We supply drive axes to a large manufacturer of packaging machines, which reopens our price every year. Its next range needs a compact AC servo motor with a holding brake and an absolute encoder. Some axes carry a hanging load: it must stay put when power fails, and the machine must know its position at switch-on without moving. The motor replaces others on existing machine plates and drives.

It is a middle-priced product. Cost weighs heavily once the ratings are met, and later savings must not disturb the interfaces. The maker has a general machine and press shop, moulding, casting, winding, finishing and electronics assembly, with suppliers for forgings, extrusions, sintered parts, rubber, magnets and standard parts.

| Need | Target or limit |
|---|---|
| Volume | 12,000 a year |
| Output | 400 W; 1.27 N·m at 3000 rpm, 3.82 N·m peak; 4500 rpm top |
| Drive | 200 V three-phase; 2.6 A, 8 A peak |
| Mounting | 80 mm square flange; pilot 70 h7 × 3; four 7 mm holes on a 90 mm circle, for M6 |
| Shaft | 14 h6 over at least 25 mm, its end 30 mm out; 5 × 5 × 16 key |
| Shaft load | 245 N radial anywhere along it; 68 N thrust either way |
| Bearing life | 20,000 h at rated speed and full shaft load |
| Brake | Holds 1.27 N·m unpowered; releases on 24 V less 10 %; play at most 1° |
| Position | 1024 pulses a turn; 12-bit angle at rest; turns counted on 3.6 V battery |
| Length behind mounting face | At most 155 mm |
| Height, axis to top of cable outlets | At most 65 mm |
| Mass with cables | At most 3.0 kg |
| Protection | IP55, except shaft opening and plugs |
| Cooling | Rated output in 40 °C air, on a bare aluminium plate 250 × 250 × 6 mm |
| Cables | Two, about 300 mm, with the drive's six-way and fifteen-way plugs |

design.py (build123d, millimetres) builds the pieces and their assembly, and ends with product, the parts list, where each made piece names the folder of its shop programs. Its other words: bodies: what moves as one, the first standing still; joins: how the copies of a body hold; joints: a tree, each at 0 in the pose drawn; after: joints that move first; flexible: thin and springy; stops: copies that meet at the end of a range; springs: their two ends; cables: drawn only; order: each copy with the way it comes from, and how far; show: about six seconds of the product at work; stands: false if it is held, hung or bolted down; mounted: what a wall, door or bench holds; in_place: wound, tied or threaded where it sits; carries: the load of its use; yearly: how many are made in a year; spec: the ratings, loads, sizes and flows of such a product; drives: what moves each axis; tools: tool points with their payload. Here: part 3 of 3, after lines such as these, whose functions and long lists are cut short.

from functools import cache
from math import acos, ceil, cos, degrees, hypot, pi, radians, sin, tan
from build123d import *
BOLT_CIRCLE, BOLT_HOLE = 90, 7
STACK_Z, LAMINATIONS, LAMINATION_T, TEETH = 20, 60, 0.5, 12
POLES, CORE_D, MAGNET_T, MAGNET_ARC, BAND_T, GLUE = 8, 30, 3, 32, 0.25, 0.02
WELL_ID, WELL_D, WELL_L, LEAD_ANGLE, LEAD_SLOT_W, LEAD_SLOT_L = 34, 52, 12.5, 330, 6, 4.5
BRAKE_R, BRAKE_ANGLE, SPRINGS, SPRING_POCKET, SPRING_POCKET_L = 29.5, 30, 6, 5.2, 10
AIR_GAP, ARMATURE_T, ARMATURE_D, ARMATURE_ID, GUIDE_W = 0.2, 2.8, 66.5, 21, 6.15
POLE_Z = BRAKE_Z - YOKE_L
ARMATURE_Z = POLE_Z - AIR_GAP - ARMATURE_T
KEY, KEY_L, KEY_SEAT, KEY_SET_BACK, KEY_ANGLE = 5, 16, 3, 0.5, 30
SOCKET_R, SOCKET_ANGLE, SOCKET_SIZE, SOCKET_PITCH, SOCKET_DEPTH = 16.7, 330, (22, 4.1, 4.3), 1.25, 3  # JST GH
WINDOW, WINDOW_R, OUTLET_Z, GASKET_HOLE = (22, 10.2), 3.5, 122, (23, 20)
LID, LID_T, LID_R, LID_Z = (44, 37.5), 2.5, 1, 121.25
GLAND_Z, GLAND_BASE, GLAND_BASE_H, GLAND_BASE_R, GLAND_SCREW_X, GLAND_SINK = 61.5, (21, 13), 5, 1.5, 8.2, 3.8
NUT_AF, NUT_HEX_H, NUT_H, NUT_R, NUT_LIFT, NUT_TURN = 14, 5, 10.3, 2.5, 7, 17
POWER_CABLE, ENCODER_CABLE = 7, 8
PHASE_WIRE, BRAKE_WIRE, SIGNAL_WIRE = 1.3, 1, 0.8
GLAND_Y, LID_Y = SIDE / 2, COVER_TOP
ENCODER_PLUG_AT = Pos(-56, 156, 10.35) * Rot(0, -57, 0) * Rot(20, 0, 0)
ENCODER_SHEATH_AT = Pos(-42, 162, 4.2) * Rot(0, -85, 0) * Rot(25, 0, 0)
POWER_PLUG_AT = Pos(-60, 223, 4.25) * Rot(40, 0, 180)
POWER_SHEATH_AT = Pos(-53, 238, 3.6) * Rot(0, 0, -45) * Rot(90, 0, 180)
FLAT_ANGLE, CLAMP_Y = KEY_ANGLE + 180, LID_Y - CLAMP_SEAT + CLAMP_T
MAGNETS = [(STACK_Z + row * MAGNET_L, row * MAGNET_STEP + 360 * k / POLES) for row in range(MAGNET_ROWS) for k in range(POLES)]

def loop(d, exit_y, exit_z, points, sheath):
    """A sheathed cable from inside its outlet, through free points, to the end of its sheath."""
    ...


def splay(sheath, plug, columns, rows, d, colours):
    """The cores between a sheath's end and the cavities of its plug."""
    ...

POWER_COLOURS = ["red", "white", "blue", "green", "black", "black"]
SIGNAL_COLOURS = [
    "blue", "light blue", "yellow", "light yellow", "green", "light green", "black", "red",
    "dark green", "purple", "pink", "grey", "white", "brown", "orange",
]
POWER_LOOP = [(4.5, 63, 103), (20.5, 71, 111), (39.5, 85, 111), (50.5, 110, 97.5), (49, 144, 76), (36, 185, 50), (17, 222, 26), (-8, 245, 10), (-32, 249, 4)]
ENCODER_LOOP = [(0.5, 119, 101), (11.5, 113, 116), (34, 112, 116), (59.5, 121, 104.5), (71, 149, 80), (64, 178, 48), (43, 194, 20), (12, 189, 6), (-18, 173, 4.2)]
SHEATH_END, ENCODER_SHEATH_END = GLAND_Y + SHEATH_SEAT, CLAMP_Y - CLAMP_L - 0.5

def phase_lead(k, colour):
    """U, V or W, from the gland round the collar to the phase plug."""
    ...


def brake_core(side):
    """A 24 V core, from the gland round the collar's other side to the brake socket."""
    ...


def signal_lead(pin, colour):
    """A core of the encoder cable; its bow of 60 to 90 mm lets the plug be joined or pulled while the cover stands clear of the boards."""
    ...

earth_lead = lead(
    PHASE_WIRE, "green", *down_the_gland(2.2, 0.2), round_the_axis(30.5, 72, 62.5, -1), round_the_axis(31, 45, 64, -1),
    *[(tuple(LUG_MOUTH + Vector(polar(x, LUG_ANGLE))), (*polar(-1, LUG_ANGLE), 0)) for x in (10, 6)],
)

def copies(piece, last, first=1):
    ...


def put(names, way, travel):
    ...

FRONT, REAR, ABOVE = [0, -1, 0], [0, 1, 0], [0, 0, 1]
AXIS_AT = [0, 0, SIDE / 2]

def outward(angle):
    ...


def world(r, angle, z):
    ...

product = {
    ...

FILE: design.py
    "joins": [
        *[[a, b, "weld"] for a, b in zip(copies("Lamination", LAMINATIONS), copies("Lamination", LAMINATIONS, 2))],
        *[[name, "Frame-1", "press"] for name in copies("Lamination", LAMINATIONS)],  # shrunk into the heated frame
        # Liners and insulators are pushed in, and the potting resin bonds them
        *[[name, "Lamination-1", "glue"] for name in copies("Slot liner", TEETH)],
        *[[name, "Lamination-1", "glue"] for name in copies("Tooth insulator", TEETH)],
        *[[name, f"Lamination-{LAMINATIONS}", "glue"] for name in copies("Tooth insulator", 2 * TEETH, TEETH + 1)],
        *[[name, saddle, "tie"] for name, saddle in zip(copies("Coil", TEETH), copies("Tooth insulator", TEETH))],
        *[[name, "Connection board-1", "solder"] for name in copies("Coil", TEETH)],
        *[[name, "Stator potting-1", "glue"] for name in ("Frame-1", *copies("Coil", TEETH))],
        *[[name, "Shaft-1", "press"] for name in ("Rotor core-1", *copies("Balance ring", 2), "Output key-1", "Hub key-1")],
        *[[f"{end} bearing inner ring-1", "Shaft-1", "press"] for end in ("Front", "Rear")],
        *[[name, "Rotor core-1", "glue"] for name in (*copies("Magnet", len(MAGNETS)), *copies("Balance ring", 2))],
        *[[name, "Magnet band-1", "glue"] for name in copies("Magnet", len(MAGNETS))],
        ["Hub circlip-1", "Shaft-1", "snap"], ["Bearing circlip-1", "Shaft-1", "snap"],
        ["Lining-1", "Disc core-1", "glue"], ["Lining-2", "Disc core-1", "glue"],
        ["Brake coil-1", "Brake bobbin-1", "tie"], ["Brake bobbin-1", "Potting-1", "glue"], ["Potting-1", "Magnet body-1", "glue"],
        ["Brake coil-1", "Brake plug-1", "solder"], ["Brake plug-1", "Potting-1", "glue"],
        ["Dowel-1", "Front bracket-1", "press"], ["Dowel-2", "Rear bracket-1", "press"], ["Brake dowel-1", "Rear bracket-1", "press"],
        *[[name, "Encoder carrier-1", "press"] for name in copies("Insert", 3)],  # knurled and pressed in hot
        ["Infrared LED-1", "Encoder carrier-1", "glue"], ["Infrared LED-1", "Sensor board-1", "solder"],
        ["Code disc-1", "Encoder hub-1", "glue"], ["Turn-count magnet-1", "Code disc-1", "glue"],
        ["Photodiode array-1", "Sensor board-1", "solder"], ["Grating-1", "Photodiode array-1", "glue"],
        ["Link header-1", "Sensor board-1", "solder"], ["Link socket-1", "Logic board-1", "solder"],
        ["Board socket-1", "Logic board-1", "solder"], ["Phase header-1", "Connection board-1", "solder"],
        ["Board cover-1", "Connection board-1", "glue"], ["Brake socket-1", "Board cover-1", "glue"],
        ["Board plug-1", "Board socket-1", "press"], ["Phase plug-1", "Phase header-1", "press"],  # they latch
        ["Grommet-1", "Top plate-1", "snap"],
        # Every screw without a spring washer is set with medium thread-locking compound
    ],
    "joints": [
        # Hot and at 21.6 V the coil pulls 225 N at the new gap and 130 N at a worn one of 0.3, against 126 N of springs; it is listed as no drive
        {"name": "brake", "type": "slide", "on": "frame", "moves": "armature", "at": world(0, 0, ARMATURE_Z), "axis": REAR, "range": [0, AIR_GAP]},
        {"name": "shaft", "type": "hinge", "on": "frame", "moves": "rotor", "at": AXIS_AT, "axis": FRONT, "after": {"brake": AIR_GAP}},
    ],
    "stops": [
        {"joint": "brake", "at": 0, "between": ["Armature-1", "Lining-2"]},
        {"joint": "brake", "at": AIR_GAP, "between": ["Armature-1", "Magnet body-1"]},
    ],
    "springs": [
        {"copy": name, "from": ["frame", world(BRAKE_R, 360 * k / SPRINGS, POLE_Z + SPRING_POCKET_L)], "to": ["armature", world(BRAKE_R, 360 * k / SPRINGS, POLE_Z - AIR_GAP)]}
        for k, name in enumerate(copies("Brake spring", SPRINGS))
    ],
    "drives": [
        {"joint": "shaft", "by": ["Coil-1", "Magnet-1"], "rated": 1.27, "peak": 3.82, "speed": 4500 * 6, "brake": True},  # 3000 rpm rated, 4500 at most
    ],
    "tools": [{"on": "Shaft-1", "at": world(0, 0, -20), "payload_kg": 25}],  # the shaft's radial rating of 245 N
    # Supplies, all from the servo drive's cabinet:
    #   U, V, W: fused inverter with overload trip, 200 V, 2.6 A, 8 A peak; power plug 1 to 3, 0.5 mm2 cores, by the phase plug to the connection board and the twelve coils.
    #     The sequence U, V, W turns the shaft forward: counterclockwise, seen from the load.
    #   Earth: power plug 4, to the lug on the frame's rib.
    #   Brake: 24 V, 0.31 A, through the brake relay and its varistor; power plug 5 and 6, over the board cover to the brake socket, and by its plug to the coil.
    #   Encoder: 5 V, 0.2 A, on encoder plug 8 and 7, and battery 3.6 V on 15 and 14; to the logic board, and by the link to the sensor board.
    #   Signals: A, B, Z and S pairs on 1 to 6, 10 and 11, from the line driver; screen 9, discharge 12, reset 13.
    #   At power-up the Gray-code tracks give the angle at rest, and with it the pole angle; two latches on the battery count the turns.
    #   The angle between the code disc and the poles is measured at the end, and stored in the logic board through its test pads.
    #   The stop button opens the drive's contactor and the brake relay; the springs then set the brake.
    "cables": [
        loop(POWER_CABLE, (SHEATH_END, GLAND_Y + NUT_LIFT + NUT_H - 2), GLAND_Z, POWER_LOOP, POWER_SHEATH_AT),
        loop(ENCODER_CABLE, (ENCODER_SHEATH_END, LID_Y + LID_T + 3), OUTLET_Z, ENCODER_LOOP, ENCODER_SHEATH_AT),
        *[phase_lead(k, colour) for k, colour in enumerate(POWER_COLOURS[:3])], earth_lead, *map(brake_core, (-1, 1)),
        *[signal_lead(pin, colour) for pin, colour in enumerate(SIGNAL_COLOURS, 1)],
        *splay(POWER_SHEATH_AT, POWER_PLUG_AT, 2, 3, PHASE_WIRE, POWER_COLOURS),
        *splay(ENCODER_SHEATH_AT, ENCODER_PLUG_AT, 5, 3, SIGNAL_WIRE, SIGNAL_COLOURS),
    ],
    "order": [
        {"group": "phase board", "steps": [{"put": ["Connection board-1"]}, put("Phase header-1", REAR, 5)]},
        {"group": "stator", "steps": [
            {"put": ["Lamination-1"]},
            *[put(name, REAR, 5) for name in copies("Lamination", LAMINATIONS, 2)],
            put(copies("Slot liner", TEETH), REAR, 35),
            put(copies("Tooth insulator", TEETH), FRONT, 20),
            put(copies("Tooth insulator", 2 * TEETH, TEETH + 1), REAR, 20),
            {"put": copies("Coil", TEETH), "in_place": "wound"},
            put("@phase board", REAR, 10), put("Board cover-1", REAR, 10),
        ]},
        {"group": "wound frame", "steps": [
            {"put": ["Frame-1"]},
            put("@stator", FRONT, 65),
            # The frame stands front down on a mandrel that fills the stator's bore; the resin runs in past the board's rim, under vacuum
            {"put": ["Stator potting-1"], "in_place": "poured"},
            put("Gland O-ring-1", ABOVE, 10), put("Gland base-1", ABOVE, 10), put(copies("Gland screw", 2), ABOVE, 20),
            put("Gland bush-1", ABOVE, 10), put("Gland claw-1", ABOVE, 10), put("Gland nut-1", ABOVE, 15),
            put("Earth lug-1", REAR, 15), put("Earth screw-1", REAR, 15), put("Phase plug-1", REAR, 15), put("Brake socket-1", REAR, 15),
        ]},
        {"group": "rotor", "steps": [
            {"put": ["Shaft-1"]},
            put("Balance ring-1", REAR, 105), put("Rotor core-1", REAR, 100),
            # A comb jig spaces the magnets and steps the rows until the glue sets
            *[put(f"Magnet-{k}", outward(angle + MAGNET_ARC / 2), 10) for k, (_, angle) in enumerate(MAGNETS, 1)],
            put("Balance ring-2", REAR, 70),
            {"put": ["Magnet band-1"], "in_place": "wound"},  # then the magnets are magnetised, north and south in turn
            put("Hub key-1", outward(KEY_ANGLE), 10), put("Brake hub-1", REAR, 55), put("Hub circlip-1", REAR, 45),
        ]},
        {"group": "brake winding", "steps": [{"put": ["Brake bobbin-1"]}, {"put": ["Brake coil-1"], "in_place": "wound"}, put("Brake plug-1", outward(LEAD_ANGLE), 5)]},
        {"group": "friction disc", "steps": [{"put": ["Disc core-1"]}, put("Lining-1", FRONT, 5), put("Lining-2", REAR, 5)]},
        # A toothed mandrel in the magnet body's bore centres and clocks the disc until the springs clamp it
        {"group": "brake", "steps": [
            {"put": ["Magnet body-1"]},
            put("@brake winding", FRONT, 15),
            {"put": ["Potting-1"], "in_place": "poured"},
            put(copies("Brake spring", SPRINGS), FRONT, 15), put("Armature-1", FRONT, 20), put(copies("Brake spacer", 3), FRONT, 10),
            put("@friction disc", FRONT, 15), put("Brake plate-1", FRONT, 10), put(copies("Plate screw", 3), FRONT, 20),
        ]},
        {"group": "rear end", "steps": [
            {"put": ["Rear bracket-1"]},
            put("Brake dowel-1", REAR, 25), put("Wave washer-1", FRONT, 45), put(["Rear bearing inner ring-1", "Rear bearing outer ring-1"], FRONT, 45),
            put("@brake", FRONT, 35), put(copies("Brake screw", 3), REAR, 25), put("O-ring-2", FRONT, 15), put("Dowel-2", FRONT, 15),
        ]},
        {"group": "carrier", "steps": [{"put": ["Encoder carrier-1"]}, put(copies("Insert", 3), REAR, 10), put("Infrared LED-1", FRONT, 20)]},
        # The disc's tracks are centred on the hub's bore under a microscope before the glue sets
        {"group": "code wheel", "steps": [{"put": ["Encoder hub-1"]}, put("Code disc-1", REAR, 10), put("Turn-count magnet-1", REAR, 10)]},
        {"group": "sensor", "steps": [{"put": ["Sensor board-1"]}, put("Photodiode array-1", FRONT, 5), put("Grating-1", FRONT, 5), put("Link header-1", REAR, 5)]},
        # On a test spindle that centres the carrier's pilot, the sensor board is shifted to the best signal and clamped
        {"group": "encoder", "steps": [{"put": ["@carrier"]}, put("@code wheel", REAR, 15), put("@sensor", REAR, 10), put(copies("Standoff", 3), REAR, 15)]},
        {"group": "logic", "steps": [{"put": ["Logic board-1"]}, put("Link socket-1", FRONT, 5), put("Board socket-1", REAR, 5)]},
        {"group": "outlet", "steps": [{"put": ["Top plate-1"]}, put("Grommet-1", ABOVE, 10), put("Cable clamp-1", [0, 0, -1], 10)]},
        {"group": "cover", "steps": [
            {"put": ["Encoder cover-1"]}, put("Plate gasket-1", ABOVE, 10), put("@outlet", ABOVE, 15), put(copies("Top screw", 4), ABOVE, 15),
        ]},
        {"put": ["Front bracket-1"]},
        put(["Front bearing inner ring-1", "Front bearing outer ring-1"], FRONT, 20), put("Front cover-1", FRONT, 10), put(copies("Front screw", 3), FRONT, 15),
        put("O-ring-1", REAR, 10), put("Dowel-1", REAR, 15),
        # Each bearing is pressed by a sleeve on its inner ring, through the front cover's bore and the rear bracket's lip
        put("@rotor", REAR, 50),
        # The shaft stands between centres while the frame comes down on guides
        put("@wound frame", REAR, 110),
        put("@rear end", REAR, 60), put(copies("Tie bolt", 4), REAR, 110), put("Bearing circlip-1", REAR, 20),
        # The hub is locked with a feeler of 0.2 between disc and grating
        put("@encoder", REAR, 20), put(copies("Carrier screw", 3), REAR, 25), put("Hub screw-1", outward(FLAT_ANGLE), 30),
        put("@logic", REAR, 10), put(copies("Board screw", 3), REAR, 15), put("O-ring-3", REAR, 35),
        put("Board plug-1", outward(SOCKET_ANGLE), 15), put("@cover", REAR, 45), put(copies("Cover screw", 4), REAR, 50),
        put("Output key-1", outward(KEY_ANGLE), 10),
        put(["Encoder plug-1", "Power plug-1"], ABOVE, 30),
    ],
    "show": [
        {"move": {"brake": AIR_GAP}, "seconds": 0.4},
        {"move": {"shaft": 720}, "seconds": 2.4},
        {"move": {"shaft": 630}, "seconds": 0.8},
        {"move": {"shaft": 0}, "seconds": 2},
        {"move": {"brake": 0}, "seconds": 0.4},
    ],
    "carries": [{"on": ["Shaft-1"], "newtons": 245}, {"on": ["Shaft-1"], "newtons": 68, "way": REAR}],
    "stands": False,
    "mounted": ["Front bracket-1"],
    "spec": {
        "grams": 2700,
        "volts": 200,
        "watts": 400,  # at the shaft; it takes about 475 with its brake
        "ip": 55,  # but for the shaft's opening and the plugs
        "mates": [["Front bracket-1", f"PCD {BOLT_CIRCLE}"]],
        "loads": [{"joint": "shaft", "newton_metres": 3.82}],
    },
}
